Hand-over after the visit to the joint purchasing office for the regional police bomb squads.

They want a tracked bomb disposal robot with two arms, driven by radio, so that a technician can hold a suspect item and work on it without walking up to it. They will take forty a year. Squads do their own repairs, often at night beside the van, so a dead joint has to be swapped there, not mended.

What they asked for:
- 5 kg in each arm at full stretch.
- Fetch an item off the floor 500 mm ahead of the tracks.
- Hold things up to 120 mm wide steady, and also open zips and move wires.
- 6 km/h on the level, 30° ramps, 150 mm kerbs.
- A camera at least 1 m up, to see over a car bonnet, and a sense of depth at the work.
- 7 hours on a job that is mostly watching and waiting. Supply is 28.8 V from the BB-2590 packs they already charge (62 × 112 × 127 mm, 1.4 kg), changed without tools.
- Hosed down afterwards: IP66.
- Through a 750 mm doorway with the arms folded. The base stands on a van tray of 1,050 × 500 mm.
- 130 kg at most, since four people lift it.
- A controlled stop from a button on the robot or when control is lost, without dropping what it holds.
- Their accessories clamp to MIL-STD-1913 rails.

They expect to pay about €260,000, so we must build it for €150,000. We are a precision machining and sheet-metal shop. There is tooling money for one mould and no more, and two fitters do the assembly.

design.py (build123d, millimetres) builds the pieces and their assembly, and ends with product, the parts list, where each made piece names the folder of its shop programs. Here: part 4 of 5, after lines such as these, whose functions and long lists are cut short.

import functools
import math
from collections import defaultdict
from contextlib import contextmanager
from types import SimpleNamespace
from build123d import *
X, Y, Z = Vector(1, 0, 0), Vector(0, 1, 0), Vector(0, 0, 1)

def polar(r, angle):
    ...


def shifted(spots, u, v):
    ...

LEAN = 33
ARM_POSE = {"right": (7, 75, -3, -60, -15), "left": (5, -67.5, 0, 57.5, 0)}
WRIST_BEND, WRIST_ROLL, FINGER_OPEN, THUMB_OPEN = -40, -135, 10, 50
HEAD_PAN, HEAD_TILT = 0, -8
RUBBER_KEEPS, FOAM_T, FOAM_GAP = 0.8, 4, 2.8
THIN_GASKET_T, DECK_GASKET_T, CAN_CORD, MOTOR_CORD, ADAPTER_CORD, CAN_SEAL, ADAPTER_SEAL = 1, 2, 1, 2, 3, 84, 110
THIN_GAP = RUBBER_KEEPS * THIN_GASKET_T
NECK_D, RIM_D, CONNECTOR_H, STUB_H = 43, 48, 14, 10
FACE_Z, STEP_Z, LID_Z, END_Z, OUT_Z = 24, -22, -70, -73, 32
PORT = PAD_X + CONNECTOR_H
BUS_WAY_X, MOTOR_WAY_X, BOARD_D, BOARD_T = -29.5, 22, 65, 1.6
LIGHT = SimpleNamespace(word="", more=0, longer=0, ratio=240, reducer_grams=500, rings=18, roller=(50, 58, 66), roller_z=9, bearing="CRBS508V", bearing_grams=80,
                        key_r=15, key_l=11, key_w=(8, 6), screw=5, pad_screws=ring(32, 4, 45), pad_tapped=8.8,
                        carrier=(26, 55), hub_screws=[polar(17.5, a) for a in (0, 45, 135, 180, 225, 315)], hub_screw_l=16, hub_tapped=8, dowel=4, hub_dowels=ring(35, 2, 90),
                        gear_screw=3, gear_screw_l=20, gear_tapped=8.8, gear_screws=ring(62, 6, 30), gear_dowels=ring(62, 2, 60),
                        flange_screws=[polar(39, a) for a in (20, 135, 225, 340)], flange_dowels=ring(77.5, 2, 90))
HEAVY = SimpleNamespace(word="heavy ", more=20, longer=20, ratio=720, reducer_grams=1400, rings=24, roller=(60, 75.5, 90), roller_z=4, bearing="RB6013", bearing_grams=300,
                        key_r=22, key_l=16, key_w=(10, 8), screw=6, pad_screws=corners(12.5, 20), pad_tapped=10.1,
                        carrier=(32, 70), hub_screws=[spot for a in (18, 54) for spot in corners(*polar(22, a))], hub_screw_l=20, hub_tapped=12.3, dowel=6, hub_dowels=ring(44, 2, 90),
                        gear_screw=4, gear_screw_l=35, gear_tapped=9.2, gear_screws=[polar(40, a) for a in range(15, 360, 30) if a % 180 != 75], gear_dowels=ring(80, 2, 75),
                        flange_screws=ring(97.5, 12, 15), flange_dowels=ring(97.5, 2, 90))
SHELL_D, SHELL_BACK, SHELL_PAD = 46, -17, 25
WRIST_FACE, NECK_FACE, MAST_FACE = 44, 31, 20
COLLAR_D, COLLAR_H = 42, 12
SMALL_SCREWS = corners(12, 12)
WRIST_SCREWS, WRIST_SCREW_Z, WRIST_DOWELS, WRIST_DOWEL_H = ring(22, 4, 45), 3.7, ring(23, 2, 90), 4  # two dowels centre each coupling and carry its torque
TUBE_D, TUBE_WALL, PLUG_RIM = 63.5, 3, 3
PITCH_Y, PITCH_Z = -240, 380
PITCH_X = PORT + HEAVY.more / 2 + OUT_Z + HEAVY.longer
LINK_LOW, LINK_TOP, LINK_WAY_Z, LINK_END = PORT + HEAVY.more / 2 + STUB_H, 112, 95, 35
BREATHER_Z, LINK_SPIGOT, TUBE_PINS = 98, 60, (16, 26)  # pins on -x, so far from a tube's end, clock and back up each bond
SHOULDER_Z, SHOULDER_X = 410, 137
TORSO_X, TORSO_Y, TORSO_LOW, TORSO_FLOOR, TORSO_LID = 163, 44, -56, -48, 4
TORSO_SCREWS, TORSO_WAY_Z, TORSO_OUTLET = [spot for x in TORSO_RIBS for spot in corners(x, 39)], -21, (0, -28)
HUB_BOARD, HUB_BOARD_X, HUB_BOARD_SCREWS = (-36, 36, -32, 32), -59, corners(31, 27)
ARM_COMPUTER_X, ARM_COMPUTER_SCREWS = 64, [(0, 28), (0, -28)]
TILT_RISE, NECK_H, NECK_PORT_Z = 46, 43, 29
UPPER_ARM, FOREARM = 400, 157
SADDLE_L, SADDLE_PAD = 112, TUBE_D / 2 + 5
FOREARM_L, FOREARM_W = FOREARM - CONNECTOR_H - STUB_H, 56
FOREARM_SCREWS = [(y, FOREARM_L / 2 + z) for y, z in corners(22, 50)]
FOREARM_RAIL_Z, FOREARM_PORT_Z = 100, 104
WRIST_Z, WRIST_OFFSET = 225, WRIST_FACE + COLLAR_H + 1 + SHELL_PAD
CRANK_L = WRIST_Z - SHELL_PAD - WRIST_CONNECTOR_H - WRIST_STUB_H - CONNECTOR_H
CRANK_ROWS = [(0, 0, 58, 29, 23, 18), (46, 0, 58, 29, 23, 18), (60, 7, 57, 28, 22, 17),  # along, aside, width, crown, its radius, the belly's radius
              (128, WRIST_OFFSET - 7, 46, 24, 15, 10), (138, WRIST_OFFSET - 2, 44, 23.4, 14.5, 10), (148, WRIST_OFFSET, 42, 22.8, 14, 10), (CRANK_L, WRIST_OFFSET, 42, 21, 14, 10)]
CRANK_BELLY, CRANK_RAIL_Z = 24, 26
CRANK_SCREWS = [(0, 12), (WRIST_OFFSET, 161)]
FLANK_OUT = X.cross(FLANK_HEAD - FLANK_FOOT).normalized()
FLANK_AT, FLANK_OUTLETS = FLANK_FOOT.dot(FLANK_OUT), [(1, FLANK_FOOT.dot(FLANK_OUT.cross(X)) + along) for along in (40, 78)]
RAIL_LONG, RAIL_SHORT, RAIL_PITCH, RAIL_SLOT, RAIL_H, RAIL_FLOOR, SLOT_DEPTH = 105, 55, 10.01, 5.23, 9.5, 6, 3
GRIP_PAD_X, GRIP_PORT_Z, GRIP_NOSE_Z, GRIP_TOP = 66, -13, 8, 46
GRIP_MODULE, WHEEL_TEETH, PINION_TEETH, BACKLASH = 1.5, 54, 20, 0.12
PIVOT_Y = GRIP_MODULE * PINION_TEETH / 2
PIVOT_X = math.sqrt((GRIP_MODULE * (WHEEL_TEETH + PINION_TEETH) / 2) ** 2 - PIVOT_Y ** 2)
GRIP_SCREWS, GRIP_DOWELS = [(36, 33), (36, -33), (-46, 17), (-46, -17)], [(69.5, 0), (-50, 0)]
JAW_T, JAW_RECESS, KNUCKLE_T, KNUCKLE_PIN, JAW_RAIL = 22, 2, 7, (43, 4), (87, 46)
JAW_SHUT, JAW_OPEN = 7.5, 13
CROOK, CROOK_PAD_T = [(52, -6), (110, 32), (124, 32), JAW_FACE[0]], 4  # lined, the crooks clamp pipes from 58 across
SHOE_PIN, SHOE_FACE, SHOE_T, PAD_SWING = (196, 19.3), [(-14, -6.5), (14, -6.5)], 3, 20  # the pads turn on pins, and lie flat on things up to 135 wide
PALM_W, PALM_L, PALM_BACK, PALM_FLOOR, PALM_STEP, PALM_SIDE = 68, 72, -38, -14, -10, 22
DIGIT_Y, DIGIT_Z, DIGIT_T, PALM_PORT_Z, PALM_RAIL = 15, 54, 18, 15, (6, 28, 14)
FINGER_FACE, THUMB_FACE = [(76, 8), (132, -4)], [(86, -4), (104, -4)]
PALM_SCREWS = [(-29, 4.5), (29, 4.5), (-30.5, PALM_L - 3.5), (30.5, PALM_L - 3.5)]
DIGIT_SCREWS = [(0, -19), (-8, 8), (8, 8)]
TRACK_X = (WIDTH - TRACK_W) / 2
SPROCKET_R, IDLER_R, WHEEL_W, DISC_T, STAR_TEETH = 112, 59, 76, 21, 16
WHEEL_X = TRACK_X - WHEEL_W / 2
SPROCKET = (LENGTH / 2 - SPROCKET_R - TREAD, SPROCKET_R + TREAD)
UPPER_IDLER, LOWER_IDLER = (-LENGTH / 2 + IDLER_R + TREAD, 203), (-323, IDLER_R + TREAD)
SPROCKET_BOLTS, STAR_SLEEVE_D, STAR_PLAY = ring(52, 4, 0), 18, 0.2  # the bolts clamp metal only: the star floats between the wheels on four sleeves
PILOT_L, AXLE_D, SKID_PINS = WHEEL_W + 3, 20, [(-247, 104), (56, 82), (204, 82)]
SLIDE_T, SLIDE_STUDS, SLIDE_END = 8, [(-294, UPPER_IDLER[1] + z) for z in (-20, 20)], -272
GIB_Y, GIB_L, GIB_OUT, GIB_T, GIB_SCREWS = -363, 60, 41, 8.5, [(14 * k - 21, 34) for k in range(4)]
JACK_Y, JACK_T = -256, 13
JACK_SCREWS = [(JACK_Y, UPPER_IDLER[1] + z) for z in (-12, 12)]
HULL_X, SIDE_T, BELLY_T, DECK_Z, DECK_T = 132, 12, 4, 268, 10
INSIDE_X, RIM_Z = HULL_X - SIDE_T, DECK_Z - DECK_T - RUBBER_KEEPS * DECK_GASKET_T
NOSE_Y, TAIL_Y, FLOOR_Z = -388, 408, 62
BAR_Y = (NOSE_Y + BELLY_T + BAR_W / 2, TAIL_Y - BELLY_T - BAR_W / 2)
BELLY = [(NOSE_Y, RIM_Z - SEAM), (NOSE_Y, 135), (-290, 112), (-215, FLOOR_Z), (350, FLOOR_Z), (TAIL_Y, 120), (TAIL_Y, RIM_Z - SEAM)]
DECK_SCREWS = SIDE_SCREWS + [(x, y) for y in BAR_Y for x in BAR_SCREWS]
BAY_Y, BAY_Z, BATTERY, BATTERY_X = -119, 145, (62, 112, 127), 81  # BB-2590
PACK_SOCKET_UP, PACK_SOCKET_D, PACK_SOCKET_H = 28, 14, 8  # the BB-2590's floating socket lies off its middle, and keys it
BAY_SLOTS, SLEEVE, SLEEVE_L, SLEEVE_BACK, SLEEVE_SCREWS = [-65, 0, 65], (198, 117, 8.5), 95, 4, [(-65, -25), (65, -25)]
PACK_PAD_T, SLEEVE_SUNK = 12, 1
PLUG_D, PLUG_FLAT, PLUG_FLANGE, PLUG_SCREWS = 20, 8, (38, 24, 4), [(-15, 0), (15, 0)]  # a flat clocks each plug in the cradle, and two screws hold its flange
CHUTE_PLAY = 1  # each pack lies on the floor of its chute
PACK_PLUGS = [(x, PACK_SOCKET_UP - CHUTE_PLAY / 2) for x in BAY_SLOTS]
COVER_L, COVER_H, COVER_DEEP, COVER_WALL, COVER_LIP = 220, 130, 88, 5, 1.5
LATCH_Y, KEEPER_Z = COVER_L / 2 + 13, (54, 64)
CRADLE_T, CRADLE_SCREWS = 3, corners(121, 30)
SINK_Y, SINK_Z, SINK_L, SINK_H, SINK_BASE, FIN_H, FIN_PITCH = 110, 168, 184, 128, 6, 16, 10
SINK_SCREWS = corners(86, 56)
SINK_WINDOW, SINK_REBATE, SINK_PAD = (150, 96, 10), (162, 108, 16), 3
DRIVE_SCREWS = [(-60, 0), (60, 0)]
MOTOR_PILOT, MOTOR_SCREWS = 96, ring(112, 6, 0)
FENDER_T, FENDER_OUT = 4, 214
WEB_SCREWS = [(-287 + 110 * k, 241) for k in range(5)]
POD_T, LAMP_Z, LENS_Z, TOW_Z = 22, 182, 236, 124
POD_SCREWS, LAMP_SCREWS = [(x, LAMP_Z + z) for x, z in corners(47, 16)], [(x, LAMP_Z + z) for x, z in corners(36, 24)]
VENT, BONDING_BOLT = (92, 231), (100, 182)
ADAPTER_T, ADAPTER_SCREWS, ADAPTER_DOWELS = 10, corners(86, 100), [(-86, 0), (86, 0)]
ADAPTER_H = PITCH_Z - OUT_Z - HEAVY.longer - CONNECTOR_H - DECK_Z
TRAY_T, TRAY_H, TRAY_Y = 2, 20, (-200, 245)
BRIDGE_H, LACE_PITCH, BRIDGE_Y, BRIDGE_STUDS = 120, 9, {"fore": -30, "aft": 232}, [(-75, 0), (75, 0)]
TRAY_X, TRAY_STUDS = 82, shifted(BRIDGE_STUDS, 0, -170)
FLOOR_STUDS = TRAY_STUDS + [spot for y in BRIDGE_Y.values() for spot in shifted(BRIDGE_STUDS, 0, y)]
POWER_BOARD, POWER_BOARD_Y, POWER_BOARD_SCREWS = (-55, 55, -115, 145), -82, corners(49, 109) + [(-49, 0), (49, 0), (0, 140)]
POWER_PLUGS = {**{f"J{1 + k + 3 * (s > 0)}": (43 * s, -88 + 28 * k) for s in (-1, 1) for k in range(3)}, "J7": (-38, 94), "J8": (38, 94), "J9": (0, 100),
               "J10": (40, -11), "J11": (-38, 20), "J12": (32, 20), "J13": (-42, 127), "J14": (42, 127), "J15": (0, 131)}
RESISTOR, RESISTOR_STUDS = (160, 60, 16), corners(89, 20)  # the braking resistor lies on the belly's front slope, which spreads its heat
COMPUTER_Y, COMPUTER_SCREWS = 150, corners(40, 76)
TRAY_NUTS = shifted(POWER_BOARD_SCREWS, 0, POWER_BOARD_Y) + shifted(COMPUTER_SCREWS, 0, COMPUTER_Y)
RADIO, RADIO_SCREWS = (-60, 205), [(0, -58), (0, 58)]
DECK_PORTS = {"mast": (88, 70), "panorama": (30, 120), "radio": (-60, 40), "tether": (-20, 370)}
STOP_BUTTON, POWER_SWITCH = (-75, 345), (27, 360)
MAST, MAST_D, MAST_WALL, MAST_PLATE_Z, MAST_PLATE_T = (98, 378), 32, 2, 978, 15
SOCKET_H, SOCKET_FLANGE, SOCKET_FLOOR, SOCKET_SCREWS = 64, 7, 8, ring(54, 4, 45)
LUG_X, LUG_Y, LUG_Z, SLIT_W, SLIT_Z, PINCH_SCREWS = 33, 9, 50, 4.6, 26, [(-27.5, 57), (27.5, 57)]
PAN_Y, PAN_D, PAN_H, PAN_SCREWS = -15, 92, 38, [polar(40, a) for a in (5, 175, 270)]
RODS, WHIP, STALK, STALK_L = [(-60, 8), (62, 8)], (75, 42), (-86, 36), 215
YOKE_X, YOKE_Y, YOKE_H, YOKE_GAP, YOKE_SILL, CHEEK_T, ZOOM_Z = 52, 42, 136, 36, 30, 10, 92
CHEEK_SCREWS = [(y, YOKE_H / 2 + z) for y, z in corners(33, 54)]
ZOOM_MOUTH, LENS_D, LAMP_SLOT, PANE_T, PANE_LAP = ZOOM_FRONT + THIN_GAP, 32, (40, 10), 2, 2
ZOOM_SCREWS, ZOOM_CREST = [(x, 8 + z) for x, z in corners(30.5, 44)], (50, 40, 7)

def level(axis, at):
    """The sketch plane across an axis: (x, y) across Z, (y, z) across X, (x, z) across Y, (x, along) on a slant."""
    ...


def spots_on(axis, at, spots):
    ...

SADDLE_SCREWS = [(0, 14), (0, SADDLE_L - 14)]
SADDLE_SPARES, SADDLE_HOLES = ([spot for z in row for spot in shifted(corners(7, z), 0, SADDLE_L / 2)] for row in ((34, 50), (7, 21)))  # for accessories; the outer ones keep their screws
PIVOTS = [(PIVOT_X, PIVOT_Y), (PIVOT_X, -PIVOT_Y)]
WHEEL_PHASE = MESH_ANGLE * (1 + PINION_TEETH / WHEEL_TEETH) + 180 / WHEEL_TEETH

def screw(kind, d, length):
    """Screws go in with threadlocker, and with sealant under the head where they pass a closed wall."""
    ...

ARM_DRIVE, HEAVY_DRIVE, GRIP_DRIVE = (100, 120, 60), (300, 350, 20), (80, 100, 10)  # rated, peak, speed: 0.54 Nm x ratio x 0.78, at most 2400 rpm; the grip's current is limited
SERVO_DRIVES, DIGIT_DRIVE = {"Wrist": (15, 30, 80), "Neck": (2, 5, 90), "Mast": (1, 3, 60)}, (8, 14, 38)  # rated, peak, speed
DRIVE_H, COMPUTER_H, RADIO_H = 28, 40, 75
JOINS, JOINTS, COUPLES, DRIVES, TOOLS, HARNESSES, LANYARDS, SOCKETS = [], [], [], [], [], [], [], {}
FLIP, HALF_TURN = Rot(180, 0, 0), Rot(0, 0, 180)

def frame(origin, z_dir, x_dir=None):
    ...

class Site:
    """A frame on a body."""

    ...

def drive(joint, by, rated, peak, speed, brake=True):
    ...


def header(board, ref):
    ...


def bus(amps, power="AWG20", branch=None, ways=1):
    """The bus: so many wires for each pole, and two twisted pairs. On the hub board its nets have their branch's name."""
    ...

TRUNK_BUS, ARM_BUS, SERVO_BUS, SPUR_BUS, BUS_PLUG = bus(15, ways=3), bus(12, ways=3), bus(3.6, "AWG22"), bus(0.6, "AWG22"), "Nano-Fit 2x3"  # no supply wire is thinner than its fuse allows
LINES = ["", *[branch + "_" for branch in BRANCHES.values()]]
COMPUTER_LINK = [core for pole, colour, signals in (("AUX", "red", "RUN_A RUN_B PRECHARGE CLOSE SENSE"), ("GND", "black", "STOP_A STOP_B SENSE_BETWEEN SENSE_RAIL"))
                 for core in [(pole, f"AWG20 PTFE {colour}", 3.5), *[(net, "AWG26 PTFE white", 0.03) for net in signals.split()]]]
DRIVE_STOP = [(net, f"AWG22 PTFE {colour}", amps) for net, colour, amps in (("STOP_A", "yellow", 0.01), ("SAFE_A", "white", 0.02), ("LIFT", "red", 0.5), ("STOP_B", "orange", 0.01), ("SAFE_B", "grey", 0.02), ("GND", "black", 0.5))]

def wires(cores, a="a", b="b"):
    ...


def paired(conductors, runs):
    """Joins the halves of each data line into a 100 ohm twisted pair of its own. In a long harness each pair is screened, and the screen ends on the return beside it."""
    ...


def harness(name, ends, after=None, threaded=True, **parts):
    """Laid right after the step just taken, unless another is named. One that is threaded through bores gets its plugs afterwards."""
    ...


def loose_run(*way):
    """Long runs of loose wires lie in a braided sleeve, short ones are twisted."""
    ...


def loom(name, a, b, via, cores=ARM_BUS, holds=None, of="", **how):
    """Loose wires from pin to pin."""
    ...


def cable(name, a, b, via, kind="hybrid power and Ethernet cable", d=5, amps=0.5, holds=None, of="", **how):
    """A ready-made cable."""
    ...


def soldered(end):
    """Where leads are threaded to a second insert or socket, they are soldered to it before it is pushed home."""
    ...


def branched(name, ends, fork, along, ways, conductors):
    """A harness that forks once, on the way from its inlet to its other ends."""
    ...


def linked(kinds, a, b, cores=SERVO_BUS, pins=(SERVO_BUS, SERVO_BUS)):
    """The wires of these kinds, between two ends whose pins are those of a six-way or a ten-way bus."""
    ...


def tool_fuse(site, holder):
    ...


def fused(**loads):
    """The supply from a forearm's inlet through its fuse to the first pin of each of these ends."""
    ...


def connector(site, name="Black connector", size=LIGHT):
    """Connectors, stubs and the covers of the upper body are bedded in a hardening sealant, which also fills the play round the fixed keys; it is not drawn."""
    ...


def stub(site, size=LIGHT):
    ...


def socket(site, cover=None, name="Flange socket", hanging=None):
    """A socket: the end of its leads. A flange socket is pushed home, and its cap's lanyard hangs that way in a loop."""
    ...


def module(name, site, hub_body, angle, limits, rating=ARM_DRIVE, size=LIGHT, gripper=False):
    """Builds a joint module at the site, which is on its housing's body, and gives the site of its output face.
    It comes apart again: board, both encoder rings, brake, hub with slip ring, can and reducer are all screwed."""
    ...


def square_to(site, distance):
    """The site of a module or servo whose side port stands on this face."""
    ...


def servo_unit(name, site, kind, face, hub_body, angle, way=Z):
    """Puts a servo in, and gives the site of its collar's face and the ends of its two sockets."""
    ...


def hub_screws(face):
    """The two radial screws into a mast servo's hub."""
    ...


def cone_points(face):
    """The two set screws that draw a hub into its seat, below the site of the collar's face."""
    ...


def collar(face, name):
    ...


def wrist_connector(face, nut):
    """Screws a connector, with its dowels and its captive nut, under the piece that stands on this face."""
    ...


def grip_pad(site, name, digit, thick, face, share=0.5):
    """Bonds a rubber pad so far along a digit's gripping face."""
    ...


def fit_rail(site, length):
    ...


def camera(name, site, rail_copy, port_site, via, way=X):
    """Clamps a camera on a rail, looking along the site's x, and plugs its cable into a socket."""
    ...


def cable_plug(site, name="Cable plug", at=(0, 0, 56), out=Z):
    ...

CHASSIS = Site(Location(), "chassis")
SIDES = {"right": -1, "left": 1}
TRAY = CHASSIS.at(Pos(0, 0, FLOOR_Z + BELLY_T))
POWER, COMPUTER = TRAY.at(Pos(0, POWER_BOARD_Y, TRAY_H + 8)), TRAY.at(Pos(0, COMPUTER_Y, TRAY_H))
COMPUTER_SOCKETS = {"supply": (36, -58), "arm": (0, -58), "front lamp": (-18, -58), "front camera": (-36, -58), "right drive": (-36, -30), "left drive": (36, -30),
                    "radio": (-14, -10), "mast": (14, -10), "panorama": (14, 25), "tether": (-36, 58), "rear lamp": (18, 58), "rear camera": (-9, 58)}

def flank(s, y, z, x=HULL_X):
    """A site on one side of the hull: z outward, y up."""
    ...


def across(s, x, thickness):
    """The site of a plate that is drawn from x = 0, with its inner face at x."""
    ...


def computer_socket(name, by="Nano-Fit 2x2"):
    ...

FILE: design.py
def over_computer(name, height=40):
    return COMPUTER.point(*COMPUTER_SOCKETS[name], COMPUTER_H + height)


def over_power(ref, height):
    return POWER.point(*POWER_PLUGS[ref], height)


def laced(x, d, *bridges):
    """Ties for a bundle of that diameter on the lacing bridges."""
    return {name: {"tie": f"Lacing bridge-{k}", "at": TRAY.point(x, y, TRAY_T + BRIDGE_H + d / 2 + 0.2), "along": Y} for k, (name, y) in enumerate(BRIDGE_Y.items(), 1) if name in bridges}


def supply_pair(net, size, amps):
    return [("GND", f"{size} silicone black", amps), (net, f"{size} silicone red", amps)]


def hull():
    belly = CHASSIS.put("Belly")
    crest, fall = Vector(0, *BELLY[2]), Vector(0, *BELLY[3]) - Vector(0, *BELLY[2])
    slope = CHASSIS.at(frame(crest + fall * 0.45, X.cross(fall), X) * Pos(0, 0, BELLY_T))
    TRAY.fasten("Weld stud", Z, 0, FLOOR_STUDS, weld=belly)
    slope.fasten("Weld stud", Z, 0, RESISTOR_STUDS, weld=belly)
    for side, s in SIDES.items():
        CHASSIS.put(f"{side} hull side".capitalize(), X * s, 40, weld=belly)  # TIG fillet all round
    for y in BAR_Y:
        bar = CHASSIS.at(Pos(0, y, RIM_Z)).put("Rim bar", Z, 30, weld=belly)
        JOINS.extend([bar, wall(side), "weld"] for side in SIDES)
    with TRAY.group("tray", Z, 220):
        TRAY.fasten("Clinch nut", -Z, TRAY_H - TRAY_T, TRAY_NUTS, 20, press=TRAY.put("Electronics tray"))
    TRAY.fasten("Wide washer M4", Z, TRAY_T, TRAY_STUDS, 220)
    TRAY.fasten("Lock nut M4", Z, TRAY_T + 1, TRAY_STUDS, 220)
    POWER.fasten("Short spacer", Z, -8, POWER_BOARD_SCREWS, 200)
    board = POWER.put("Power board", Z, 200)
    POWER.fasten(screw("Button", 3, 6), Z, BOARD_T, POWER_BOARD_SCREWS, 200)
    COMPUTER.put("Base computer", Z, 200)
    COMPUTER.fasten(screw("Button", 3, 8), Z, 3, COMPUTER_SCREWS, 200)
    for y in BRIDGE_Y.values():
        bridge = TRAY.at(Pos(0, y, TRAY_T))
        bridge.put("Lacing bridge", Z, 220)
        bridge.fasten("Lock nut M4", Z, TRAY_T, BRIDGE_STUDS, 220)
    loom("computer supply", header(board, "J10"), computer_socket("supply", "Nano-Fit 2x6"), [over_power("J10", 60), "fore", over_computer("supply")], COMPUTER_LINK, laced(36, 5, "fore"), threaded=False)
    resistor = slope.put("Braking resistor", path=[Z * 12, Vector(0, fall.Z, fall.Y).normalized() * 200])
    slope.fasten("Wide washer M4", Z, 3, RESISTOR_STUDS)
    slope.fasten("Lock nut M4", Z, 4, RESISTOR_STUDS)
    loom("braking resistor", header(board, "J15"), slope.leads(resistor, (-9, RESISTOR[1] / 2 - 8, RESISTOR[2]), Z, 2, 6), [over_power("J15", 65), "fore", CHASSIS.point(-9, -170, 170)],
         [("CHOPPED", "AWG12 silicone white", 12), ("DUMP", "AWG12 silicone red", 12)], laced(-9, 8, "fore"), threaded=False)
    for end, s, y, bridge in (("front", -1, NOSE_Y, "fore"), ("rear", 1, TAIL_Y, "aft")):
        pod = CHASSIS.at(frame((0, y, 0), Y * s, X * -s))
        with pod.group(f"{end} pod", Z, 40):
            shell = pod.put("Lamp pod")
            pod.at(Pos(0, 0, FOAM_GAP - FOAM_T)).put("Pod gasket", -Z, 20, glue=shell)
        pod.fasten(screw("Cap", 5, 12), -Z, -BELLY_T, POD_SCREWS)
        pod.fasten("Cable grommet", -Z, -BELLY_T, [(0, LAMP_Z), (0, LENS_Z)], press=belly)
        for unit, name, z in (("lamp", "Twin lamp", LAMP_Z), ("camera", "Driving camera", LENS_Z)):
            copy = pod.at(Pos(0, z, POD_T)).put(name, Z, 40, glue=shell)
            x = COMPUTER_SOCKETS[f"{end} {unit}"][0]
            cable(f"{end} {unit}", pod.leads(copy, (0, z, POD_T - 16), -Z, 0), computer_socket(f"{end} {unit}"), [pod.point(0, z, -35), bridge, over_computer(f"{end} {unit}")], d=4, holds=laced(x, 4, bridge))
        pod.at(Pos(0, 0, POD_T)).put("Lamp bezel", Z, 20)
        pod.fasten(screw("Button", 4, 10), Z, POD_T + 3, LAMP_SCREWS)
    CHASSIS.fasten("Hull vent", -Y, NOSE_Y, [VENT])
    CHASSIS.fasten(screw("Button", 8, 16), -Y, NOSE_Y, [BONDING_BOLT], glue=belly)
    CHASSIS.fasten("Lock nut M8", Y, NOSE_Y + BELLY_T, [BONDING_BOLT], 20)


def wall(side):
    return f"{side} hull side-1".capitalize()


def battery_bay(side, s):
    cradle, bay, cover = (flank(s, BAY_Y, BAY_Z, x) for x in (INSIDE_X, BATTERY_X, HULL_X))
    with cradle.group(f"{side} cradle", Y, 170):
        cradle.put("Battery cradle")
        plugs = [bay.at(Pos(s * y, up)).put("Battery plug", Z, 20) for y, up in PACK_PLUGS]
        bay.fasten(screw("Flat", 3, 8), Z, 2 - SLEEVE_BACK, [hole for spot in PACK_PLUGS for hole in shifted(PLUG_SCREWS, *spot)])
    cradle.fasten(screw("Button", 5, 10), -Z, -CRADLE_T, CRADLE_SCREWS, 20)
    bay.put("Battery sleeve", Z, 70)
    bay.fasten(screw("Flat", 4, 8), Z, -SLEEVE_SUNK, SLEEVE_SCREWS, 110)
    for k, y in enumerate(BAY_SLOTS):
        slot, number = bay.at(Pos(s * y, -CHUTE_PLAY / 2)), 1 + k + 3 * (s > 0)
        loom(f"battery {k + 1}", slot.leads(plugs[k], (0, PACK_SOCKET_UP, -14), -Z, 2, 4), header("Power board-1", f"J{number}"), [slot.point(0, PACK_SOCKET_UP - 5, -30), over_power(f"J{number}", 42)],
             supply_pair(f"PACK{number}", "AWG16", 8), of=side, threaded=False)
        slot.put("Battery", Z, 110)
    cover.at(Pos(0, 0, -COVER_LIP - FOAM_GAP)).put("Cover gasket", Z, 100, glue=wall(side))
    with cover.group(f"{side} battery cover", Z, 100):
        lid = cover.put("Battery cover")
        cover.at(Pos(0, 0, COVER_DEEP - 4 - PACK_PAD_T)).put("Battery pad", -Z, 100, glue=lid)  # squeezed 3 to 5 by packs of any length
    for latch in (cover, cover.at(HALF_TURN)):
        latch.put("Cover latch", path=[X * 6, Z * 100])
        latch.fasten(screw("Button", 5, 10), Z, 3, [(LATCH_Y, 0)], 100)


def track_drive(side, s):
    axle_site, sink = flank(s, *SPROCKET), flank(s, SINK_Y, SINK_Z)
    wheel, mount = axle_site.at(body=f"{side} sprocket"), sink.at(Pos(0, 0, -SINK_PAD))
    axle_site.at(Pos(0, 0, -RUBBER_KEEPS * MOTOR_CORD / 2)).put("Motor seal", Z, 20)
    motor = axle_site.step([axle_site.copy("Track motor"), wheel.copy("Track motor flange")], Z, 140)
    axle_site.fasten(screw("Button", 6, 12), Z, 6, MOTOR_SCREWS)
    sink.at(Pos(0, 0, -FOAM_GAP)).put("Sink gasket", Z, 20, glue=wall(side))
    with sink.group(f"{side} heat sink", Z, 50):
        sink.put("Heat sink")
        unit = mount.at(FLIP).put("Track drive", Z, 20)
        mount.fasten(screw("Button", 4, 8), -Z, -3, DRIVE_SCREWS)
    sink.fasten(screw("Cap", 5, 12), Z, SINK_BASE, SINK_SCREWS)
    on_drive = lambda by, along, up: mount.plug(unit, by, (s * along, up, -DRIVE_H), -Z)
    loom("track supply", header("Power board-1", "J8" if s > 0 else "J7"), on_drive("XT60 2", -38, 0), CHASSIS.points((s * 38, 15, 150), (s * 47, 48, 168), (s * 69, 71, 168)), supply_pair(f"TRACK_{side[0].upper()}", "AWG12", 15), of=side, threaded=False)
    loom("track phases", axle_site.leads(motor[0], (-s * 45, 0, -70), X * -s, 3, 6.4), on_drive("Powerpole 3", 38, -16), CHASSIS.points((s * 56, 230, 143), (s * 58, 175, 150)),
         [(net, f"AWG10 silicone {colour}", 27) for net, colour in (("U", "brown"), ("V", "orange"), ("W", "grey"))], of=side, threaded=False)
    cable("track feedback", axle_site.leads(motor[0], (-s * 32, 32, -80), Vector(-s, 1, 0).normalized(), 0), on_drive("Nano-Fit 2x4", 38, 26), ["aft", CHASSIS.point(s * 54, 170, 194)],
          "encoder and brake cable", 4.5, 0.6, laced(s * 45, 4.5, "aft"), side, threaded=False)
    loom("track stop", header("Power board-1", "J14" if s > 0 else "J13"), on_drive(BUS_PLUG, -12, -24), CHASSIS.points((s * 45, 55, 135), (s * 66, 95, 144)), DRIVE_STOP, of=side, threaded=False)
    cable("track control", computer_socket(f"{side} drive"), on_drive("Nano-Fit 2x2", 10, 12), CHASSIS.points((s * 44, 120, 170)), "CAN cable", 4, 0.1, of=side, threaded=False)
    axle_site.at(frame((0, 0, 0), Z * s)).hinge(f"{side} track", "chassis", wheel.body)
    drive(f"{side} track", motor, 50, 100, 950)  # 33 and 67 A; a 45 degree slope asks 49 Nm. The 15 A from the packs give that up to 3 km/h, and 7 km/h on the level


def axle_cap(site):
    site.at(Pos(0, 0, WHEEL_W + 0.1)).put("Axle cap", Z, 20)
    site.fasten(screw("Button", 8, 12), Z, WHEEL_W + 2.6, [(0, 0)])


def running_gear(side, s):
    out, wheel = X * s, flank(s, *SPROCKET, WHEEL_X).at(body=f"{side} sprocket")
    CHASSIS.fasten(screw("Set", 8, 35), out, s * (INSIDE_X + 34), SLIDE_STUDS, glue=wall(side))  # studs and axles are sealed in
    CHASSIS.at(Pos(s * HULL_X, 0, (1 - s) * UPPER_IDLER[1]) * Rot(0, 90 * (1 - s), 0)).put("Tension slide", X, 30)
    for gib in (flank(s, GIB_Y, UPPER_IDLER[1]), flank(s, GIB_Y, UPPER_IDLER[1]).at(HALF_TURN)):
        gib.put("Slide gib", Z, 30)
        gib.fasten(screw("Flat", 5, 16), Z, GIB_T, GIB_SCREWS)
    CHASSIS.fasten("Washer M8", out, s * (HULL_X + SLIDE_T), SLIDE_STUDS)
    CHASSIS.fasten("Lock nut M8", out, s * (HULL_X + SLIDE_T + 1.6), SLIDE_STUDS)
    jack = flank(s, JACK_Y, UPPER_IDLER[1])
    with jack.group(f"{side} jack", Z, 30):
        jack.put("Jack block")
        CHASSIS.fasten(screw("Set", 6, 30), Y, SLIDE_END + 30, [(s * (HULL_X + 5), UPPER_IDLER[1])])
    CHASSIS.fasten(screw("Cap", 5, 20), out, s * (HULL_X + JACK_T), JACK_SCREWS)
    flank(s, *UPPER_IDLER, HULL_X + SLIDE_T).put("Tension axle", Z, 30)
    CHASSIS.fasten("Axle", out, s * HULL_X, [LOWER_IDLER, *SKID_PINS], glue=wall(side))
    wheel.at(Pos(0, 0, DISC_T) * FLIP).put("Sprocket wheel", -Z)
    idlers = {}
    with CHASSIS.group(f"{side} belt", out, 100):  # idlers and rail are laid over the horns on the bench, and go on their axles with the belt
        belt = CHASSIS.at(Pos(s * TRACK_X, 0, 0))
        cord = belt.put("Track cord")
        track = belt.put("Track", out, overmould=cord)
        for which, spot, inward in (("upper", UPPER_IDLER, (0, 60, -20)), ("lower", LOWER_IDLER, (0, 75, 30))):
            name, fixed = f"{side} {which} idler", flank(s, *spot, WHEEL_X)
            with CHASSIS.group(name, path=[Vector(inward), out * 100]):
                idlers[name] = fixed.at(body=name).put("Idler")
                for z, way in ((0, -Z), (WHEEL_W - 12, Z)):
                    races = fixed.step([fixed.at(Pos(0, 0, z), name).copy("Idler bearing outer ring"), fixed.at(Pos(0, 0, z)).copy("Idler bearing inner ring")], way, 30)
                    JOINS.append([races[0], idlers[name], "press"])
            fixed.at(frame((0, 0, 0), Z * s)).hinge(name, "chassis", name)
        across(s, WHEEL_X, WHEEL_W).put("Skid rail", path=[Z * 20, out * 100])
    for spot in (UPPER_IDLER, LOWER_IDLER, *SKID_PINS):
        axle_cap(flank(s, *spot, WHEEL_X))
    with wheel.group(f"{side} star"):
        star = wheel.at(Pos(0, 0, DISC_T + STAR_PLAY)).put("Drive star")
        wheel.fasten("Star sleeve", Z, DISC_T, SPROCKET_BOLTS, press=star)
    wheel.at(Pos(0, 0, WHEEL_W - DISC_T)).put("Sprocket wheel")
    wheel.fasten(screw("Cap", 8, 90), Z, WHEEL_W, SPROCKET_BOLTS, 100)
    wheel.fasten(screw("Button", 8, 12), Z, PILOT_L, [(0, 0)])  # closes the puller's thread
    COUPLES.extend({"follows": name, "drive": f"{side} track", "between": [idler, star], "belt": track} for name, idler in idlers.items())


def deck():
    top, adapter = CHASSIS.at(Pos(0, 0, DECK_Z)), CHASSIS.at(Pos(0, PITCH_Y, DECK_Z))
    gasket = CHASSIS.at(Pos(0, 0, RIM_Z)).put("Deck gasket", Z, 60)
    with top.group("deck", Z, 80):
        lid = top.at(Pos(0, 0, -DECK_T)).put("Deck")
        ports = {name: socket(top.at(Pos(*spot)), "Dust cap" if name == "tether" else None, "Panel socket") for name, spot in DECK_PORTS.items()}
        button = top.at(Pos(*STOP_BUTTON)).put("Stop button", Z, 50)
        switch = top.at(Pos(*POWER_SWITCH)).put("Power switch", Z, 50)
        adapter.fasten("Deck insert", Z, 0, ADAPTER_SCREWS, glue=lid)
        adapter.fasten("Dowel 10x20", Z, -DECK_T, ADAPTER_DOWELS, press=lid)
        adapter.at(Pos(0, 0, RUBBER_KEEPS * ADAPTER_CORD / 2)).put("Adapter seal", Z, 20)
        adapter.put("Deck adapter", Z, 30)
        adapter.fasten("Release screw", Z, ADAPTER_T, ADAPTER_SCREWS)
        arm = connector(adapter.at(Pos(0, 0, ADAPTER_H) * HALF_TURN), "Black heavy connector", HEAVY)
    loops = {"mast": [(92, 20, 228), (70, -20, 228), (50, 20, 225), (40, 110, 215)], "panorama": [(62, 140, 232), (95, 200, 232), (70, 250, 230), (25, 225, 225)],
             "radio": [(-80, 5, 228), (-60, -35, 228), (-32, 5, 226), (-22, 100, 220)], "tether": [(15, 335, 236), (20, 285, 238), (-40, 270, 238), (-90, 240, 232), (-70, 200, 222)]}
    for name, (x, y) in DECK_PORTS.items():
        cable(f"{name} socket", ports[name] | {"pins": {}}, computer_socket(name, BUS_PLUG), [*CHASSIS.points((x, y, 244), *loops[name]), over_computer(name, 55)], d=4, amps=1, after=gasket)
    loom("stop", top.leads(button, (*STOP_BUTTON, -34), -Z, 4, 6), header("Power board-1", "J11"), [*CHASSIS.points((-85, 310, 212), (-105, 330, 205), (-95, 385, 200), (-40, 385, 200), (-27, 300, 198)), "aft", "fore", over_power("J11", 60)],
         [(net, f"AWG22 PTFE {colour}", 0.1) for net, colour in (("RUN_A", "red"), ("STOP_A", "yellow"), ("RUN_B", "brown"), ("STOP_B", "orange"))], laced(-27, 3.6, "fore", "aft"), after=gasket)
    loom("power switch", top.leads(switch, (*POWER_SWITCH, -30), -Z, 2, 6), header("Power board-1", "J12"), [*CHASSIS.points((40, 385, 212), (100, 385, 204), (105, 300, 202), (70, 340, 200), (35, 310, 198)), "aft", "fore", over_power("J12", 60)],
         [("STANDBY", "AWG20 PTFE brown", 3.5), ("AUX", "AWG20 PTFE red", 3.5)], laced(POWER_SWITCH[0], 3.2, "fore", "aft"), after=gasket)
    inline = lambda out, mate: {"by": "Nano-Fit 2x5", "at": adapter.point(0, 0, -25), "out": out, "row": X, "mates": mate}  # it comes up through the deck when the adapter is lifted
    loom("arm tail", arm, inline(Z, "arm feed.a"), [], TRUNK_BUS, after=gasket)
    harness("arm feed", {"a": inline(-Z, "arm tail.b"), "b": header("Power board-1", "J9"), "c": computer_socket("arm", BUS_PLUG)}, gasket, holds=laced(0, 5.6, "fore"),
            **paired([*[["+28V>ARM", f"a.{k}", f"b.{k}", *TRUNK_BUS[0][1:]] for k in (1, 2, 3)], *[["GND", f"a.{k + 5}", f"b.{k + 3}", *TRUNK_BUS[5][1:]] for k in (1, 2, 3)], *linked("CAN VID", "a", "c", pins=(ARM_BUS, SERVO_BUS))],
                     [loose_run("a", "arm feed", adapter.points((5, -20, -70), (45, -60, -70), (60, 0, -50), (20, 90, -60)), "fore"), loose_run("fore", "arm power", [over_power("J9", 60)], "b"), loose_run("fore", "arm data", [over_computer("arm")], "c")]))
    top.fasten(screw("Cap", 5, 16), Z, -4.5, DECK_SCREWS)
    top.at(Pos(*RADIO)).put("Radio", Z, 30)
    top.at(Pos(*RADIO)).fasten(screw("Button", 5, 8), Z, 3, RADIO_SCREWS, 90)
    for side, s in SIDES.items():
        with CHASSIS.group(f"{side} fender", Z, 90):
            web = across(s, HULL_X, FENDER_T).put("Fender web")
            shelf = CHASSIS.put(f"{side} fender".capitalize(), Z, 30, weld=web)  # TIG stitches
            CHASSIS.put(f"{side} edge trim".capitalize(), X * s, 20, glue=shelf)
        CHASSIS.fasten(screw("Button", 5, 10), X * s, s * (HULL_X + FENDER_T), WEB_SCREWS)

def mast():
    foot, head = CHASSIS.at(Pos(*MAST, DECK_Z)), CHASSIS.at(Pos(*MAST, MAST_PLATE_Z))
    top, neck = head.at(Pos(0, 0, MAST_PLATE_T)), head.at(FLIP * HALF_TURN)
    base = top.at(Pos(0, PAN_Y, 0))
    yoke = base.at(Pos(0, 0, PAN_H + 1), "mast yoke")
    zoom = yoke.at(Pos(0, 0, ZOOM_Z), "mast camera")
    pan, tilt = base.at(Pos(0, 0, PAN_H - MAST_FACE) * Rot(0, 0, -90)), yoke.at(frame((YOKE_GAP + MAST_FACE, 0, ZOOM_Z), -X, Z))

    def pinch(site, clamp):
        site.fasten(screw("Cap", 5, 20), -Y, -LUG_Y, PINCH_SCREWS)
        JOINS.append([clamp, "Mast tube-1", "clamp"])

    shoe = foot.put("Mast socket")
    foot.fasten(screw("Cap", 5, 12), Z, SOCKET_FLANGE, SOCKET_SCREWS, 80)
    with foot.group("mast", Z, 80):
        foot.at(Pos(0, 0, SOCKET_FLOOR)).put("Mast tube", Z, 80)
        with head.group("mast head", Z, 80):
            head.put("Mast plate")
            with base.group("pan and tilt head", Z, 30):
                base.put("Pan base")
                pan_face, pan_in, pan_out = servo_unit("mast pan", pan, "Mast", MAST_FACE, yoke.body, 90)
                gland = base.fasten("Gland", Y, PAN_D / 2 - 2, [(0, 10)])[0]
                with yoke.group("yoke", Z, 30):
                    yoke.put("Camera yoke")
                    with zoom.group("zoom case", Z, 120):
                        case = zoom.put("Zoom case")
                        zoom.fasten("Tilt bush", -X, 9 - YOKE_GAP, [(0, 0)], press=case)
                    yoke.fasten("Dowel 12x24", -X, 24 - YOKE_X, [(0, ZOOM_Z)], press="Camera yoke-1")
                    tilt_face, tilt_in, tilt_out = servo_unit("mast tilt", tilt, "Mast", MAST_FACE, zoom.body, 0, -Z)
                    hub_screws(tilt_face)
                    block = zoom.put("Zoom camera", -Y)
                    loom("zoom camera", tilt_out, zoom.leads(block, (16, 24, -28), X), zoom.points((22, 2, -8), (22.5, 18, -22)), bus(0.4, "AWG26"))
                    zoom.fasten(screw("Button", 3, 12), Y, YOKE_Y, [(0, -5), (0, 25)])
                    zoom.at(level(Y, ZOOM_MOUTH).location).put("Zoom gasket", Z, 20)
                    with zoom.group("zoom face", -Y, 20):
                        front = zoom.put("Zoom face")
                        for pane in ("Lens window", "Lamp window"):
                            zoom.put(pane, -Y, 20, glue=front)
                    zoom.fasten(screw("Button", 3, 10), -Y, -YOKE_Y, ZOOM_SCREWS)
                hub_screws(pan_face)
                loom("yoke", pan_out, tilt_in, yoke.points((1, 0, 14), (10, 0, 18), (48, 0, 18), (57, 0, 30), (57.5, 0, 88)), bus(1, "AWG26"))
                for s in (-1, 1):
                    cheek = yoke.at(frame((s * (YOKE_X + THIN_GAP), 0, 0), X * s, Y * s))
                    cheek.at(Pos(0, 0, -THIN_GAP)).put("Cheek gasket", Z, 20)
                    cheek.put("Yoke cheek", Z, 20)
                    cheek.fasten(screw("Cap", 3, 10), Z, CHEEK_T - 5, CHEEK_SCREWS)
            head.fasten(screw("Cap", 4, 20), -Z, 0, shifted(PAN_SCREWS, 0, PAN_Y))
            crown = neck.put("Mast socket", Z, 30)
            neck.fasten(screw("Cap", 5, 16), Z, SOCKET_FLANGE, SOCKET_SCREWS, 20)
        pinch(neck, crown)
    pinch(foot, shoe)
    rods = [head.at(Pos(*spot)).put("Rod antenna", -Z, 30) for spot in RODS]
    whip = top.at(Pos(*WHIP)).put("Whip antenna", Z, 40)
    top.at(Pos(*STALK)).put("Camera stalk", Z, 30)
    panorama = top.at(Pos(*STALK, STALK_L))
    eye = panorama.put("Panoramic camera", Z, 20)
    pan.hinge("mast pan", "chassis", yoke.body, (-180, 180))
    tilt.hinge("mast tilt", yoke.body, zoom.body, (-90, 90))
    mast_cables(foot, base, pan_in, gland, panorama.leads(eye, (-17, 0, 0), -Z, 0), rods, whip)


def mast_cables(foot, base, pan_in, gland, panorama, rods, whip):
    plug = lambda name: cable_plug(CHASSIS.at(Pos(*DECK_PORTS[name], DECK_Z)), "Deck plug", (0, 48, 64), Y)
    tie = lambda angle, z, d: {"tie": "Mast tube-1", "at": foot.point(*polar((MAST_D + d) / 2 + 0.2, angle), z), "along": Z}
    height, radio = MAST_PLATE_Z - DECK_Z, CHASSIS.at(Pos(*RADIO, DECK_Z))
    cable("radio", plug("radio"), radio.leads("Radio-1", (0, -50, 64), -Y, 0), [], amps=0.8, threaded=False)
    spiral = foot.points(*[(*polar(23, -20 + 60 * k), 230 + 48 * k) for k in range(1, 7)])
    cable("mast", plug("mast"), pan_in, [*foot.points((-5, -170, 45), (15, -60, 70), (50, -25, 130), (28, -10, 195)), "low", *spiral, "high", *foot.points((14, 45, 640), (4, 82, 690), (0, 72, height + 22)), "gland", base.point(0, 10, 7)], amps=1,
          holds={"low": tie(-20, 230, 5), "high": tie(40, 570, 5), "gland": {"by": gland, "at": base.point(0, PAN_D / 2 + 3, 10), "along": Y}})  # its jacket ends behind the gland
    cable("panorama", plug("panorama"), panorama, [*foot.points((-62, -130, 48), (-42, -40, 80), (-24, -6, 160)), "low", *foot.points((-32, -6, 380), (-24, 0, 450), (-70, 30, 560), (-104, 36, height - 10)), "stalk"], d=4, amps=0.3, threaded=False,
          holds={"low": tie(190, 215, 4), "stalk": {"tie": "Camera stalk-1", "at": foot.point(STALK[0] - 11.2, STALK[1], height + 110), "along": Z}})
    ends = [foot.plug(rod, "SMA", (*spot, height + MAST_PLATE_T), Z, X) | {"exit": Y} for rod, spot in zip(rods, RODS)] + [foot.plug(whip, "SMA", (*WHIP, height - 13), -Z)]
    tops = [[(-50, 62, 690), (-60, 55, height + 26)], [(45, 66, 690), (58, 58, height + 26)], [(*WHIP, 650)]]
    for k, (end, angle) in enumerate(zip(ends, (140, 105, 75))):
        cable(f"antenna {k + 1}", radio.plug("Radio-1", "SMA", (14 * k - 14, 50, 60), Y, X), end, [radio.point(14 * k - 8, 100, 64), *foot.points((*polar(52, angle + 45), 105 + 8 * k), (*polar(27, angle + 15), 155)), "low", *foot.points((*polar(26, angle), 300), (*polar(26, angle), 480)), "high", *foot.points(*tops[k])],
              "coax", 2.8, 0.1, {"low": tie(angle, 195, 2.8), "high": tie(angle, 590, 2.8)}, threaded=False)


# ======== The upper body
def tube_plug(site, pipe):
    plug = site.put("Tube plug", Z, 50, glue=pipe)
    site.fasten("Dowel 6x8", X, TUBE_D / 2 - 8, [(0, -PLUG_RIM - z) for z in TUBE_PINS], press=plug)


def shoulder(torso, s, z=0):
    return torso.at(Pos(s * SHOULDER_X, 0, z) * Rot(0, 0, 90 - 90 * s))


def post():
    """The robot would tip at a moment of 310 Nm ahead and 240 over the side. From the joints' angles and torques and the base's inertial sensor, the controller stops any move
    at four fifths of that: 250 Nm ahead, 190 over the side, less on a slope, and half of it while the tracks run. For full payload at full stretch it first leans the post 15 degrees away from the load.
    The tail then lifts at 0.39 g, so every stop ramps at 0.25 g; and unless the arms are empty and folded over the deck it drives at 3 km/h at most, from which the brakes alone dip it under 3 degrees."""
    turn = Site(Pos(0, PITCH_Y, PITCH_Z) * frame((0, 0, 0), -Z, -X), "turret")
    spine = Site(Pos(0, PITCH_Y, PITCH_Z) * Rot(LEAN, 0, 0), "post")
    pitch = spine.at(frame((PITCH_X, 0, 0), -X, -Z))
    with turn.group("turret", -Z, 40):
        module("torso turn", turn, "chassis", 0, (-90, 90), HEAVY_DRIVE, HEAVY)
        with pitch.group("pitch module", -Z, 30):
            module("post pitch", pitch, "turret", LEAN, (-90, 60), HEAVY_DRIVE, HEAVY)
    torso = spine.at(Pos(0, 0, SHOULDER_Z))
    with spine.group("post and torso", Z, 40):
        link = spine.put("Post link")
        inlet = stub(spine.at(Pos(PITCH_X, 0, LINK_LOW) * FLIP * HALF_TURN), HEAVY)
        spine.fasten("Blanking plug", X, PITCH_X + LINK_END - 3, [(0, LINK_WAY_Z)])
        spine.fasten("Breather", -Y, 3 - TUBE_D / 2, [(0, BREATHER_Z)])
        column = spine.at(Pos(0, 0, LINK_TOP)).put("Post tube", Z, 70, glue=link)
        spine.fasten("Dowel 6x8", -X, 8 - TUBE_D / 2, [(0, LINK_TOP + z) for z in TUBE_PINS], press=link)
        tube_plug(torso.at(Pos(0, 0, TORSO_LOW) * HALF_TURN), column)
        torso.put("Torso box", Z, 20)
        torso.fasten(screw("Cap", 5, 16), Z, TORSO_FLOOR, LIGHT.pad_screws, 70)
        hub = torso.at(Pos(HUB_BOARD_X, 0, TORSO_FLOOR + 8))
        hub.fasten("Short spacer", Z, -8, HUB_BOARD_SCREWS, 60)
        board = hub.put("Hub board", Z, 50)
        hub.fasten(screw("Button", 3, 6), Z, BOARD_T, HUB_BOARD_SCREWS)
        brain = torso.at(Pos(ARM_COMPUTER_X, 0, TORSO_FLOOR))
        computer = brain.put("Arm computer", Z, 50)
        brain.fasten(screw("Button", 3, 10), Z, 3, ARM_COMPUTER_SCREWS, 60)
        right, left = (stub(shoulder(torso, s, -STUB_H)) for s in SIDES.values())
        for s in SIDES.values():
            torso.fasten(screw("Set", 10, 8), X * s, s * TORSO_X, [(0, TORSO_WAY_Z)])
        spare = socket(torso.at(frame(spots_on(Y, -TORSO_Y, [TORSO_OUTLET])[0], -Y, X)), "Dust cap", hanging=-Y)
        loom("post", inlet, header(board, "J1"), spine.points((PITCH_X, 0, 90), (PITCH_X - 10, 0, LINK_WAY_Z), (20, 0, LINK_WAY_Z), (0, 0, 122), (0, 0, 320)) + torso.points((0, 0, -42), (-12, 0, -20), (-30, 0, -15)))
        loom("right shoulder", header(board, "J2"), right, torso.points((-86, 0, -15), (-108, 0, -19), (-132, 0, -20)), bus(12, branch="RIGHT_ARM", ways=3))
        loom("left shoulder", header(board, "J3"), left, torso.points((-35, 22, -15), (40, 18, -18), (85, 0, -19), (108, 0, -19), (132, 0, -20)), bus(12, branch="LEFT_ARM", ways=3))
        pairs = lambda net, colour: [(line + net, f"AWG26 PTFE {colour}", 0.05) for line in LINES]
        loom("arm computer", header(board, "J5"), brain.plug(computer, "Nano-Fit 2x6", (-27, -11, 11), -X), torso.points((-55, -12, -15), (-10, -13, -22), (18, -12, -36)),
             [("COMPUTER>+28V", "AWG24 PTFE red", 0.5), *pairs("VID_P", "white"), ("GND", "AWG24 PTFE black", 0.5), *pairs("VID_N", "blue")])
        loom("arm CAN", header(board, "J7"), brain.plug(computer, "JST GH 10", (-27, 11, 11), -X), torso.points((-45, 11, -24), (-10, 13, -30), (18, 12, -36)), pairs("CAN_H", "yellow") + pairs("CAN_L", "green"))
        loom("payload socket", header(board, "J6"), spare, torso.points((-36, -24, -16), (-8, -28, -26)), bus(2, "AWG24", "PAYLOAD"))
        head(torso, header(board, "J4"))
    return torso


def head(torso, feed):
    lid = torso.at(Pos(0, 0, -STUB_H))
    pan = lid.at(Pos(0, 0, TORSO_LID + COLLAR_H + 1 + NECK_FACE) * Rot(0, 0, HEAD_PAN) * frame((0, 0, 0), -Z, -X), "neck")
    link = pan.at(frame((-SHELL_PAD, 0, 0), -X, Y))
    tilt = pan.at(frame((0, 0, -TILT_RISE), -X, Z) * Rot(0, 0, HEAD_TILT), "head")
    neck = tilt.at(frame((-SHELL_PAD, 0, 0), -X, -Y))
    with lid.group("torso lid", Z, 30):
        lid.put("Torso lid")
        collar(lid.at(Pos(0, 0, TORSO_LID) * FLIP), "Black collar")
        with pan.group("head", -Z, 30):
            shell = pan.put("Neck housing")
            pan_face, pan_back, pan_hub = servo_unit("head pan", pan, "Neck", NECK_FACE, torso.body, HEAD_PAN)
            link.put("Neck link", Z, 20)
            link.fasten(screw("Cap", 3, 20), Z, 16, SMALL_SCREWS)
            with tilt.group("head tilt", -Z, 30):
                upper = tilt.put("Neck housing")
                tilt_face, tilt_back, tilt_hub = servo_unit("head tilt", tilt, "Neck", NECK_FACE, pan.body, -HEAD_TILT)
                neck.put("Neck", Z, 20)
                neck.fasten(screw("Cap", 3, 20), Z, 16, SMALL_SCREWS, 60)
                port_site, top = neck.at(frame((0, 17, NECK_PORT_Z - 2), Y)), neck.at(Pos(0, 0, NECK_H))
                loom("neck", socket(port_site, name="Panel socket"), tilt_back, neck.points((0, 3, 24), (0, -1, 8)) + tilt.points((-16, 0, -3), (0, 0, -7)), bus(0.2, "AWG26"))
                tilt.at(Pos(0, 0, SHELL_BACK)).put("Servo cap", -Z, 20, glue=upper)
                head_rail = fit_rail(top, RAIL_SHORT)
            cone_points(tilt_face)
            loom("neck link", pan_back, tilt_hub, pan.points((0, 0, -7), (-16, 0, -3)) + link.points((0, 3, 5), (0, 14, 15), (0, 38, 18)), bus(1, "AWG26"))
            pan.at(Pos(0, 0, SHELL_BACK)).put("Servo cap", path=[-Z * 3.5, X * 60], glue=shell)
        cone_points(pan_face)
    loom("head feed", feed | {"after": "Hub board-1"}, pan_hub, torso.points((-56, 11, -15), (-14, 7, -17), (0, 0, -8)), bus(2, "AWG24", "HEAD"))
    lid.fasten(screw("Cap", 4, 10), Z, TORSO_LID, TORSO_SCREWS, 14)
    camera("head camera", top.at(Pos(12, 0, 0)), head_rail, port_site, neck.points((-5, 85, 80), (-3, 108, 55), (0, 92, 29)))
    pan.hinge("head pan", torso.body, pan.body, (-170, 170), -HEAD_PAN)
    tilt.hinge("head tilt", pan.body, tilt.body, (-80, 80), HEAD_TILT)


ARM_AXES = [("shoulder pitch", "shoulder", 170), ("shoulder swing", "shoulder yoke", 120), ("upper arm roll", "upper arm", 150), ("elbow", "elbow", 150), ("forearm roll", "forearm", 150)]


def arm(side, torso):
    face = shoulder(torso, SIDES[side])
    for (axis, link, limit), angle in zip(ARM_AXES, ARM_POSE[side]):
        if axis == "elbow":
            face = upper_arm(side, face)
        with face.group(f"{side} {axis} module", Z, 30):
            face = module(f"{side} {axis}", square_to(face, PORT), f"{side} {link}", angle, (-limit, limit))
    return face


def upper_arm(side, face):
    root, end = face.at(Pos(0, 0, CONNECTOR_H) * FLIP), face.at(Pos(0, 0, UPPER_ARM - STUB_H) * HALF_TURN)
    saddle = end.at(Pos(0, 0, -PLUG_RIM - SADDLE_L) * HALF_TURN)
    with face.group(f"{side} upper arm", Z, 30):
        pipe = face.at(Pos(0, 0, CONNECTOR_H + PLUG_RIM)).put("Arm tube")
        saddle.put("Rail saddle", Z, 130, glue=pipe)
        for out in (Y, -Y):
            saddle.fasten(screw("Button", 5, 6), out, out.Y * (TUBE_D / 2 + 6), SADDLE_SCREWS)
            saddle.fasten(screw("Button", 4, 5), out, out.Y * SADDLE_PAD, SADDLE_SPARES)
        fit_rail(saddle.at(frame((SADDLE_PAD, 0, SADDLE_L / 2), X, Z)), RAIL_LONG)
        for site in (root.at(HALF_TURN), end):
            tube_plug(site, pipe)
        loom("upper arm", connector(root), soldered(stub(end)), [], of=side)
    return face.at(Pos(0, 0, UPPER_ARM) * HALF_TURN)


def right_wrist(face):
    crank = face.at(Pos(0, 0, CONNECTOR_H))
    seat = face.at(Pos(0, WRIST_OFFSET, WRIST_Z - SHELL_PAD) * Rot(0, 0, -90))
    bend = square_to(seat, SHELL_PAD)
    with face.group("right forearm", Z, 30):
        link = crank.put("Cranked forearm")
        ends = {"inlet": connector(crank.at(FLIP)), "fuse": tool_fuse(crank.at(frame((15, -4.5, 39), Y, Z)), link)}
        for name, mouth in zip(("near", "far"), spots_on(FLANK_OUT, FLANK_AT, FLANK_OUTLETS)):
            ends[name] = soldered(socket(crank.at(frame(mouth, FLANK_OUT, X)), "Dust cap", hanging=X))
        fit_rail(crank.at(frame((-CRANK_ROWS[0][3], 0, CRANK_RAIL_Z), -X, Z)), RAIL_SHORT)
        tip = crank.at(Pos(0, WRIST_OFFSET, CRANK_L) * Rot(0, 0, -90))
        tip.fasten("Dowel 4x10", Z, WRIST_DOWEL_H - 10, WRIST_DOWELS, press=link)
        tip.put("Wrist stub", Z, 20)
        tip.fasten(screw("Cap", 4, 10), Z, WRIST_SCREW_Z, WRIST_SCREWS)
        with seat.group("wrist bend", Z, 30):
            shell = bend.put("Wrist housing")
            bend_face, bend_back, bend_hub = servo_unit("right wrist bend", bend, "Wrist", WRIST_FACE, "right wrist", WRIST_BEND)
            wrist_connector(seat, "Black wrist nut")
        branched("cranked forearm", ends | {"wrist": bend_back}, crank.point(6, 8, 56.5), crank.way(Vector(0, WRIST_OFFSET, 88).normalized()),
                 {"inlet": crank.points((0, 0, 36)), "fuse": [], "near": crank.points((2, 19, 70)), "far": crank.points((10, 26, 76), (4, 44, 96)),
                  "wrist": crank.points((16, 30, 80), (16, 55, 107), (2, WRIST_OFFSET - 1, 137), (0, WRIST_OFFSET, 165)) + bend.points((-22, 0, -1), (0, 0, -7))},
                 fused(wrist=3.6, near=0.2, far=0.2) + linked("GND CAN VID", "inlet", "wrist", pins=(ARM_BUS, SERVO_BUS))
                 + [wire for name in ("near", "far") for wire in linked("GND CAN", "inlet", name, SPUR_BUS, (ARM_BUS, SERVO_BUS))])
        bend.at(Pos(0, 0, SHELL_BACK)).put("Servo cap", -Z, 20, glue=shell)
        crank.put("Wireway cover", X, 20)
        crank.fasten(screw("Button", 3, 6), X, CRANK_BELLY + 2, CRANK_SCREWS)
    roll = square_to(bend_face, SHELL_PAD)
    with bend_face.group("wrist roll", Z, 30):
        shell = roll.put("Wrist housing")
        cuff, roll_back, roll_hub = servo_unit("right wrist roll", roll, "Wrist", WRIST_FACE, "right hand", WRIST_ROLL + 90)
        wrist_connector(bend_face, "Wrist nut")
    loom("wrist", bend_hub, roll_back, roll.points((-22, 0, -1), (0, 0, -7)), SERVO_BUS)
    roll.at(Pos(0, 0, SHELL_BACK)).put("Servo cap", -Z, 20, glue=shell)
    bend.hinge("right wrist bend", face.body, bend_face.body, (-100, 100), WRIST_BEND)
    roll.hinge("right wrist roll", bend_face.body, cuff.body, (-180, 180), WRIST_ROLL)
    right_hand(cuff, roll_hub)


def right_hand(cuff, feed):
    palm = cuff.at(Rot(0, 0, -90))
    port_site, back = palm.at(frame((PALM_SIDE, 0, PALM_PORT_Z), X, Z)), palm.at(frame(PALM_RAIL, Y, Z))
    ends = {"inlet": feed}
    with palm.group("right hand", Z, 30):
        palm.put("Hand palm")
        wrist_connector(cuff, "Black wrist nut")
        for name, s, opened, pad_at in (("finger", 1, FINGER_OPEN, (FINGER_FACE, 0.4)), ("thumb", -1, THUMB_OPEN, (THUMB_FACE, 0.5))):
            case = palm.at(Pos(0, s * DIGIT_Y, DIGIT_Z))
            shaft = case.at(Rot(-s * opened, 0, 0) * frame((-DIGIT_T / 2, 0, 0), X, Z), f"right {name}")
            pair = palm.step([case.copy("Digit servo case"), shaft.copy("Digit servo shaft")], -X, 60)
            case.fasten(screw("Flat", 3, 10), X, PALM_STEP, DIGIT_SCREWS)
            blade = shaft if s < 0 else shaft.at(Pos(0, 0, DIGIT_T) * FLIP)
            grip_pad(blade, f"{name} pad".capitalize(), blade.put(f"Hand {name}", Z * -s, 40), DIGIT_T, *pad_at)
            shaft.fasten(screw("Button", 5, 10), Z, DIGIT_T, [(0, 0)])
            blade.hinge(shaft.body, palm.body, shaft.body, (-8, 50), opened)
            drive(shaft.body, pair, *DIGIT_DRIVE, brake=False)  # the worm holds the grip
            ends[name] = case.plug(pair[0], "JST PA 6", (PALM_FLOOR - 12, 0, -25), -Z) | {"keyed": "label"}
        ends["port"] = socket(port_site)
        hand_rail = fit_rail(back, RAIL_SHORT)
    branched("hand", ends, palm.point(-20, 0, PALM_PORT_Z), palm.way(-X),  # the loop to the port draws out, so that the hand is plugged in before it is seated
             {"inlet": [palm.point(-3, 0, 11)], "port": palm.points((-30, 0, 16), (-31, 0, 24), (-21, 0, 23), (-10, 0, 18)), "finger": [palm.point(-27, 8, 15)], "thumb": [palm.point(-27, -8, 15)]},
             wires(SERVO_BUS, "inlet", "port") + [wire for name in ("finger", "thumb") for wire in linked("+28V GND CAN", "port", name, SPUR_BUS)])
    palm.put("Palm cover", -X, 20)
    palm.fasten(screw("Button", 3, 6), -X, PALM_BACK - 2, PALM_SCREWS)
    camera("hand camera", back.at(Pos(4, 0, 0)), hand_rail, port_site, palm.points((80, 60, 2), (102, 28, 9)), -X)
    TOOLS.append({"on": "Hand palm-1", "at": palm.point(0, 0, DIGIT_Z + 70), "payload_kg": 5})


def left_gripper(face):
    forearm, wrist = face.at(Pos(0, 0, CONNECTOR_H)), face.at(Pos(0, 0, FOREARM) * HALF_TURN)
    port_site = forearm.at(frame((FOREARM_W / 2, 0, FOREARM_PORT_Z), X, Z))
    with face.group("left forearm", Z, 30):
        link = forearm.put("Forearm")
        ends = {"inlet": connector(forearm.at(FLIP)), "fuse": tool_fuse(forearm.at(frame((-8, 17, 39), -Y, Z)), link),
                "gripper": soldered(stub(forearm.at(Pos(0, 0, FOREARM_L) * HALF_TURN))), "camera": soldered(socket(port_site))}
        branched("forearm", ends, forearm.point(0, 0, 60), forearm.way(Z), {"inlet": [], "fuse": [], "gripper": forearm.points((14, 10, 80), (-14, 10, 100)), "camera": forearm.points((-16, -10, 80), (-10, -8, 108))},
                 fused(gripper=2.1, camera=0.2) + linked("GND CAN", "inlet", "gripper", pins=(ARM_BUS, ARM_BUS)) + linked("GND VID", "inlet", "camera", SPUR_BUS, (ARM_BUS, SERVO_BUS)))
        forearm.put("Forearm cover", -X, 20)
        forearm.fasten("Washer M5", -X, -29, FOREARM_SCREWS)
        forearm.fasten(screw("Cap", 5, 12), -X, -30, FOREARM_SCREWS)
        forearm.fasten(screw("Button", 5, 6), -X, -29, [(0, 36)])
        fit_rail(forearm.at(frame((-29, 0, FOREARM_RAIL_Z), -X, Z)), RAIL_SHORT)
    palm = square_to(wrist, GRIP_PAD_X + CONNECTOR_H).at(Pos(0, 0, -GRIP_PORT_Z))
    top, gearing = palm.at(Pos(14, 0, GRIP_TOP)), PINION_TEETH / WHEEL_TEETH
    with wrist.group("left gripper", Z, 30):
        module("left grip", palm, "left grip wheel", WHEEL_PHASE, (WHEEL_PHASE - JAW_OPEN * gearing, WHEEL_PHASE + JAW_SHUT * gearing), GRIP_DRIVE, gripper=True)
        for name, s, kind in (("left finger", 1, "Driven"), ("left thumb", -1, "Mirror")):
            palm.at(Pos(PIVOT_X, s * PIVOT_Y)).put("Finger bush", Z, 30, press="Gripper housing-1")
            pivot = palm.at(Pos(PIVOT_X, s * PIVOT_Y), name)
            layer = lambda low, thick: pivot.at(Pos(0, 0, low) if s > 0 else Pos(0, 0, low + thick) * FLIP)
            pivot.at(Rot(0, 0, (s < 0) * 180 / PINION_TEETH)).put(f"{kind} pinion", Z, 80)
            with pivot.group(name, -Z, 50):
                jaw = layer(-JAW_T, JAW_T)
                finger = jaw.put("Gripper finger")
                shoe = jaw.at(Pos(*SHOE_PIN) * Rot(0, 0, JAW_SHUT), f"{name} pad")
                grip_pad(shoe, "Finger pad", shoe.put("Pad shoe", -Y, 30), JAW_T, SHOE_FACE)
                jaw.fasten("Dowel 4x20", Z, 1, [SHOE_PIN], press=finger)
                for flank_line, share in ((CROOK[:2], 0.735), (CROOK[2:], 0.285)):
                    grip_pad(jaw, "Crook pad", finger, JAW_T, flank_line, share)
                pivot.fasten("Dowel 5x36", Z, -JAW_T - KNUCKLE_T, [(KNUCKLE_PIN[0], s * KNUCKLE_PIN[1])], press=finger)
                layer(0, KNUCKLE_T).put("Knuckle", Z * s, 20)
                layer(-JAW_T - KNUCKLE_T, KNUCKLE_T).put("Knuckle", Z * -s, 20)
                fit_rail(jaw.at(frame((*JAW_RAIL, JAW_T / 2), Y, X)), RAIL_SHORT)
            pivot.fasten("Wide washer M4", -Z, -JAW_T - KNUCKLE_T, [(0, 0)], 60)
            pivot.fasten(screw("Button", 4, 8), -Z, -JAW_T - KNUCKLE_T - 1, [(0, 0)], 60)
            pivot.hinge(name, palm.body, name, sorted((-s * JAW_SHUT, s * JAW_OPEN)))
            shoe.hinge(shoe.body, name, shoe.body, (-PAD_SWING, 0))  # turned by what it grips
        palm.fasten("Dowel 4x10", Z, FACE_Z - 5, GRIP_DOWELS, press="Gripper housing-1")
        with palm.group("gripper cover", Z, 30):
            lid = palm.put("Gripper cover")
            for spot in PIVOTS:
                palm.at(Pos(*spot)).put("Cover bush", -Z, 30, press=lid)
        palm.fasten(screw("Cap", 3, 25), Z, GRIP_TOP - 3.5, GRIP_SCREWS)
        top_rail = fit_rail(top, RAIL_LONG)
    COUPLES.append({"follows": "left finger", "drive": "left grip", "ratio": -1 / gearing, "between": ["Driven pinion-1", "Gripper wheel-1"]})
    COUPLES.append({"follows": "left thumb", "drive": "left finger", "ratio": -1, "between": ["Mirror pinion-1", "Driven pinion-1"]})
    camera("gripper camera", top.at(Pos(18, 0, 0)), top_rail, port_site, palm.points((10, 85, 55), (-15, 105, -20), (-60, 85, -110), (-98, 45, -150), (-118, 6, -135)))
    TOOLS.append({"on": "Gripper housing-1", "at": palm.point(PIVOT_X + 117, 0, -JAW_T / 2), "payload_kg": 5})


def lay_out():
    hull()
    for side, s in SIDES.items():
        track_drive(side, s)
        battery_bay(side, s)
    deck()
    for side, s in SIDES.items():
        running_gear(side, s)
    mast()
    torso = post()
    right_wrist(arm("right", torso))
    left_gripper(arm("left", torso))


def shape_of(name):
    """Connectors, collars and wrist nuts are also made in black."""
    return name.removeprefix("Black ").capitalize() if name.startswith("Black ") else name
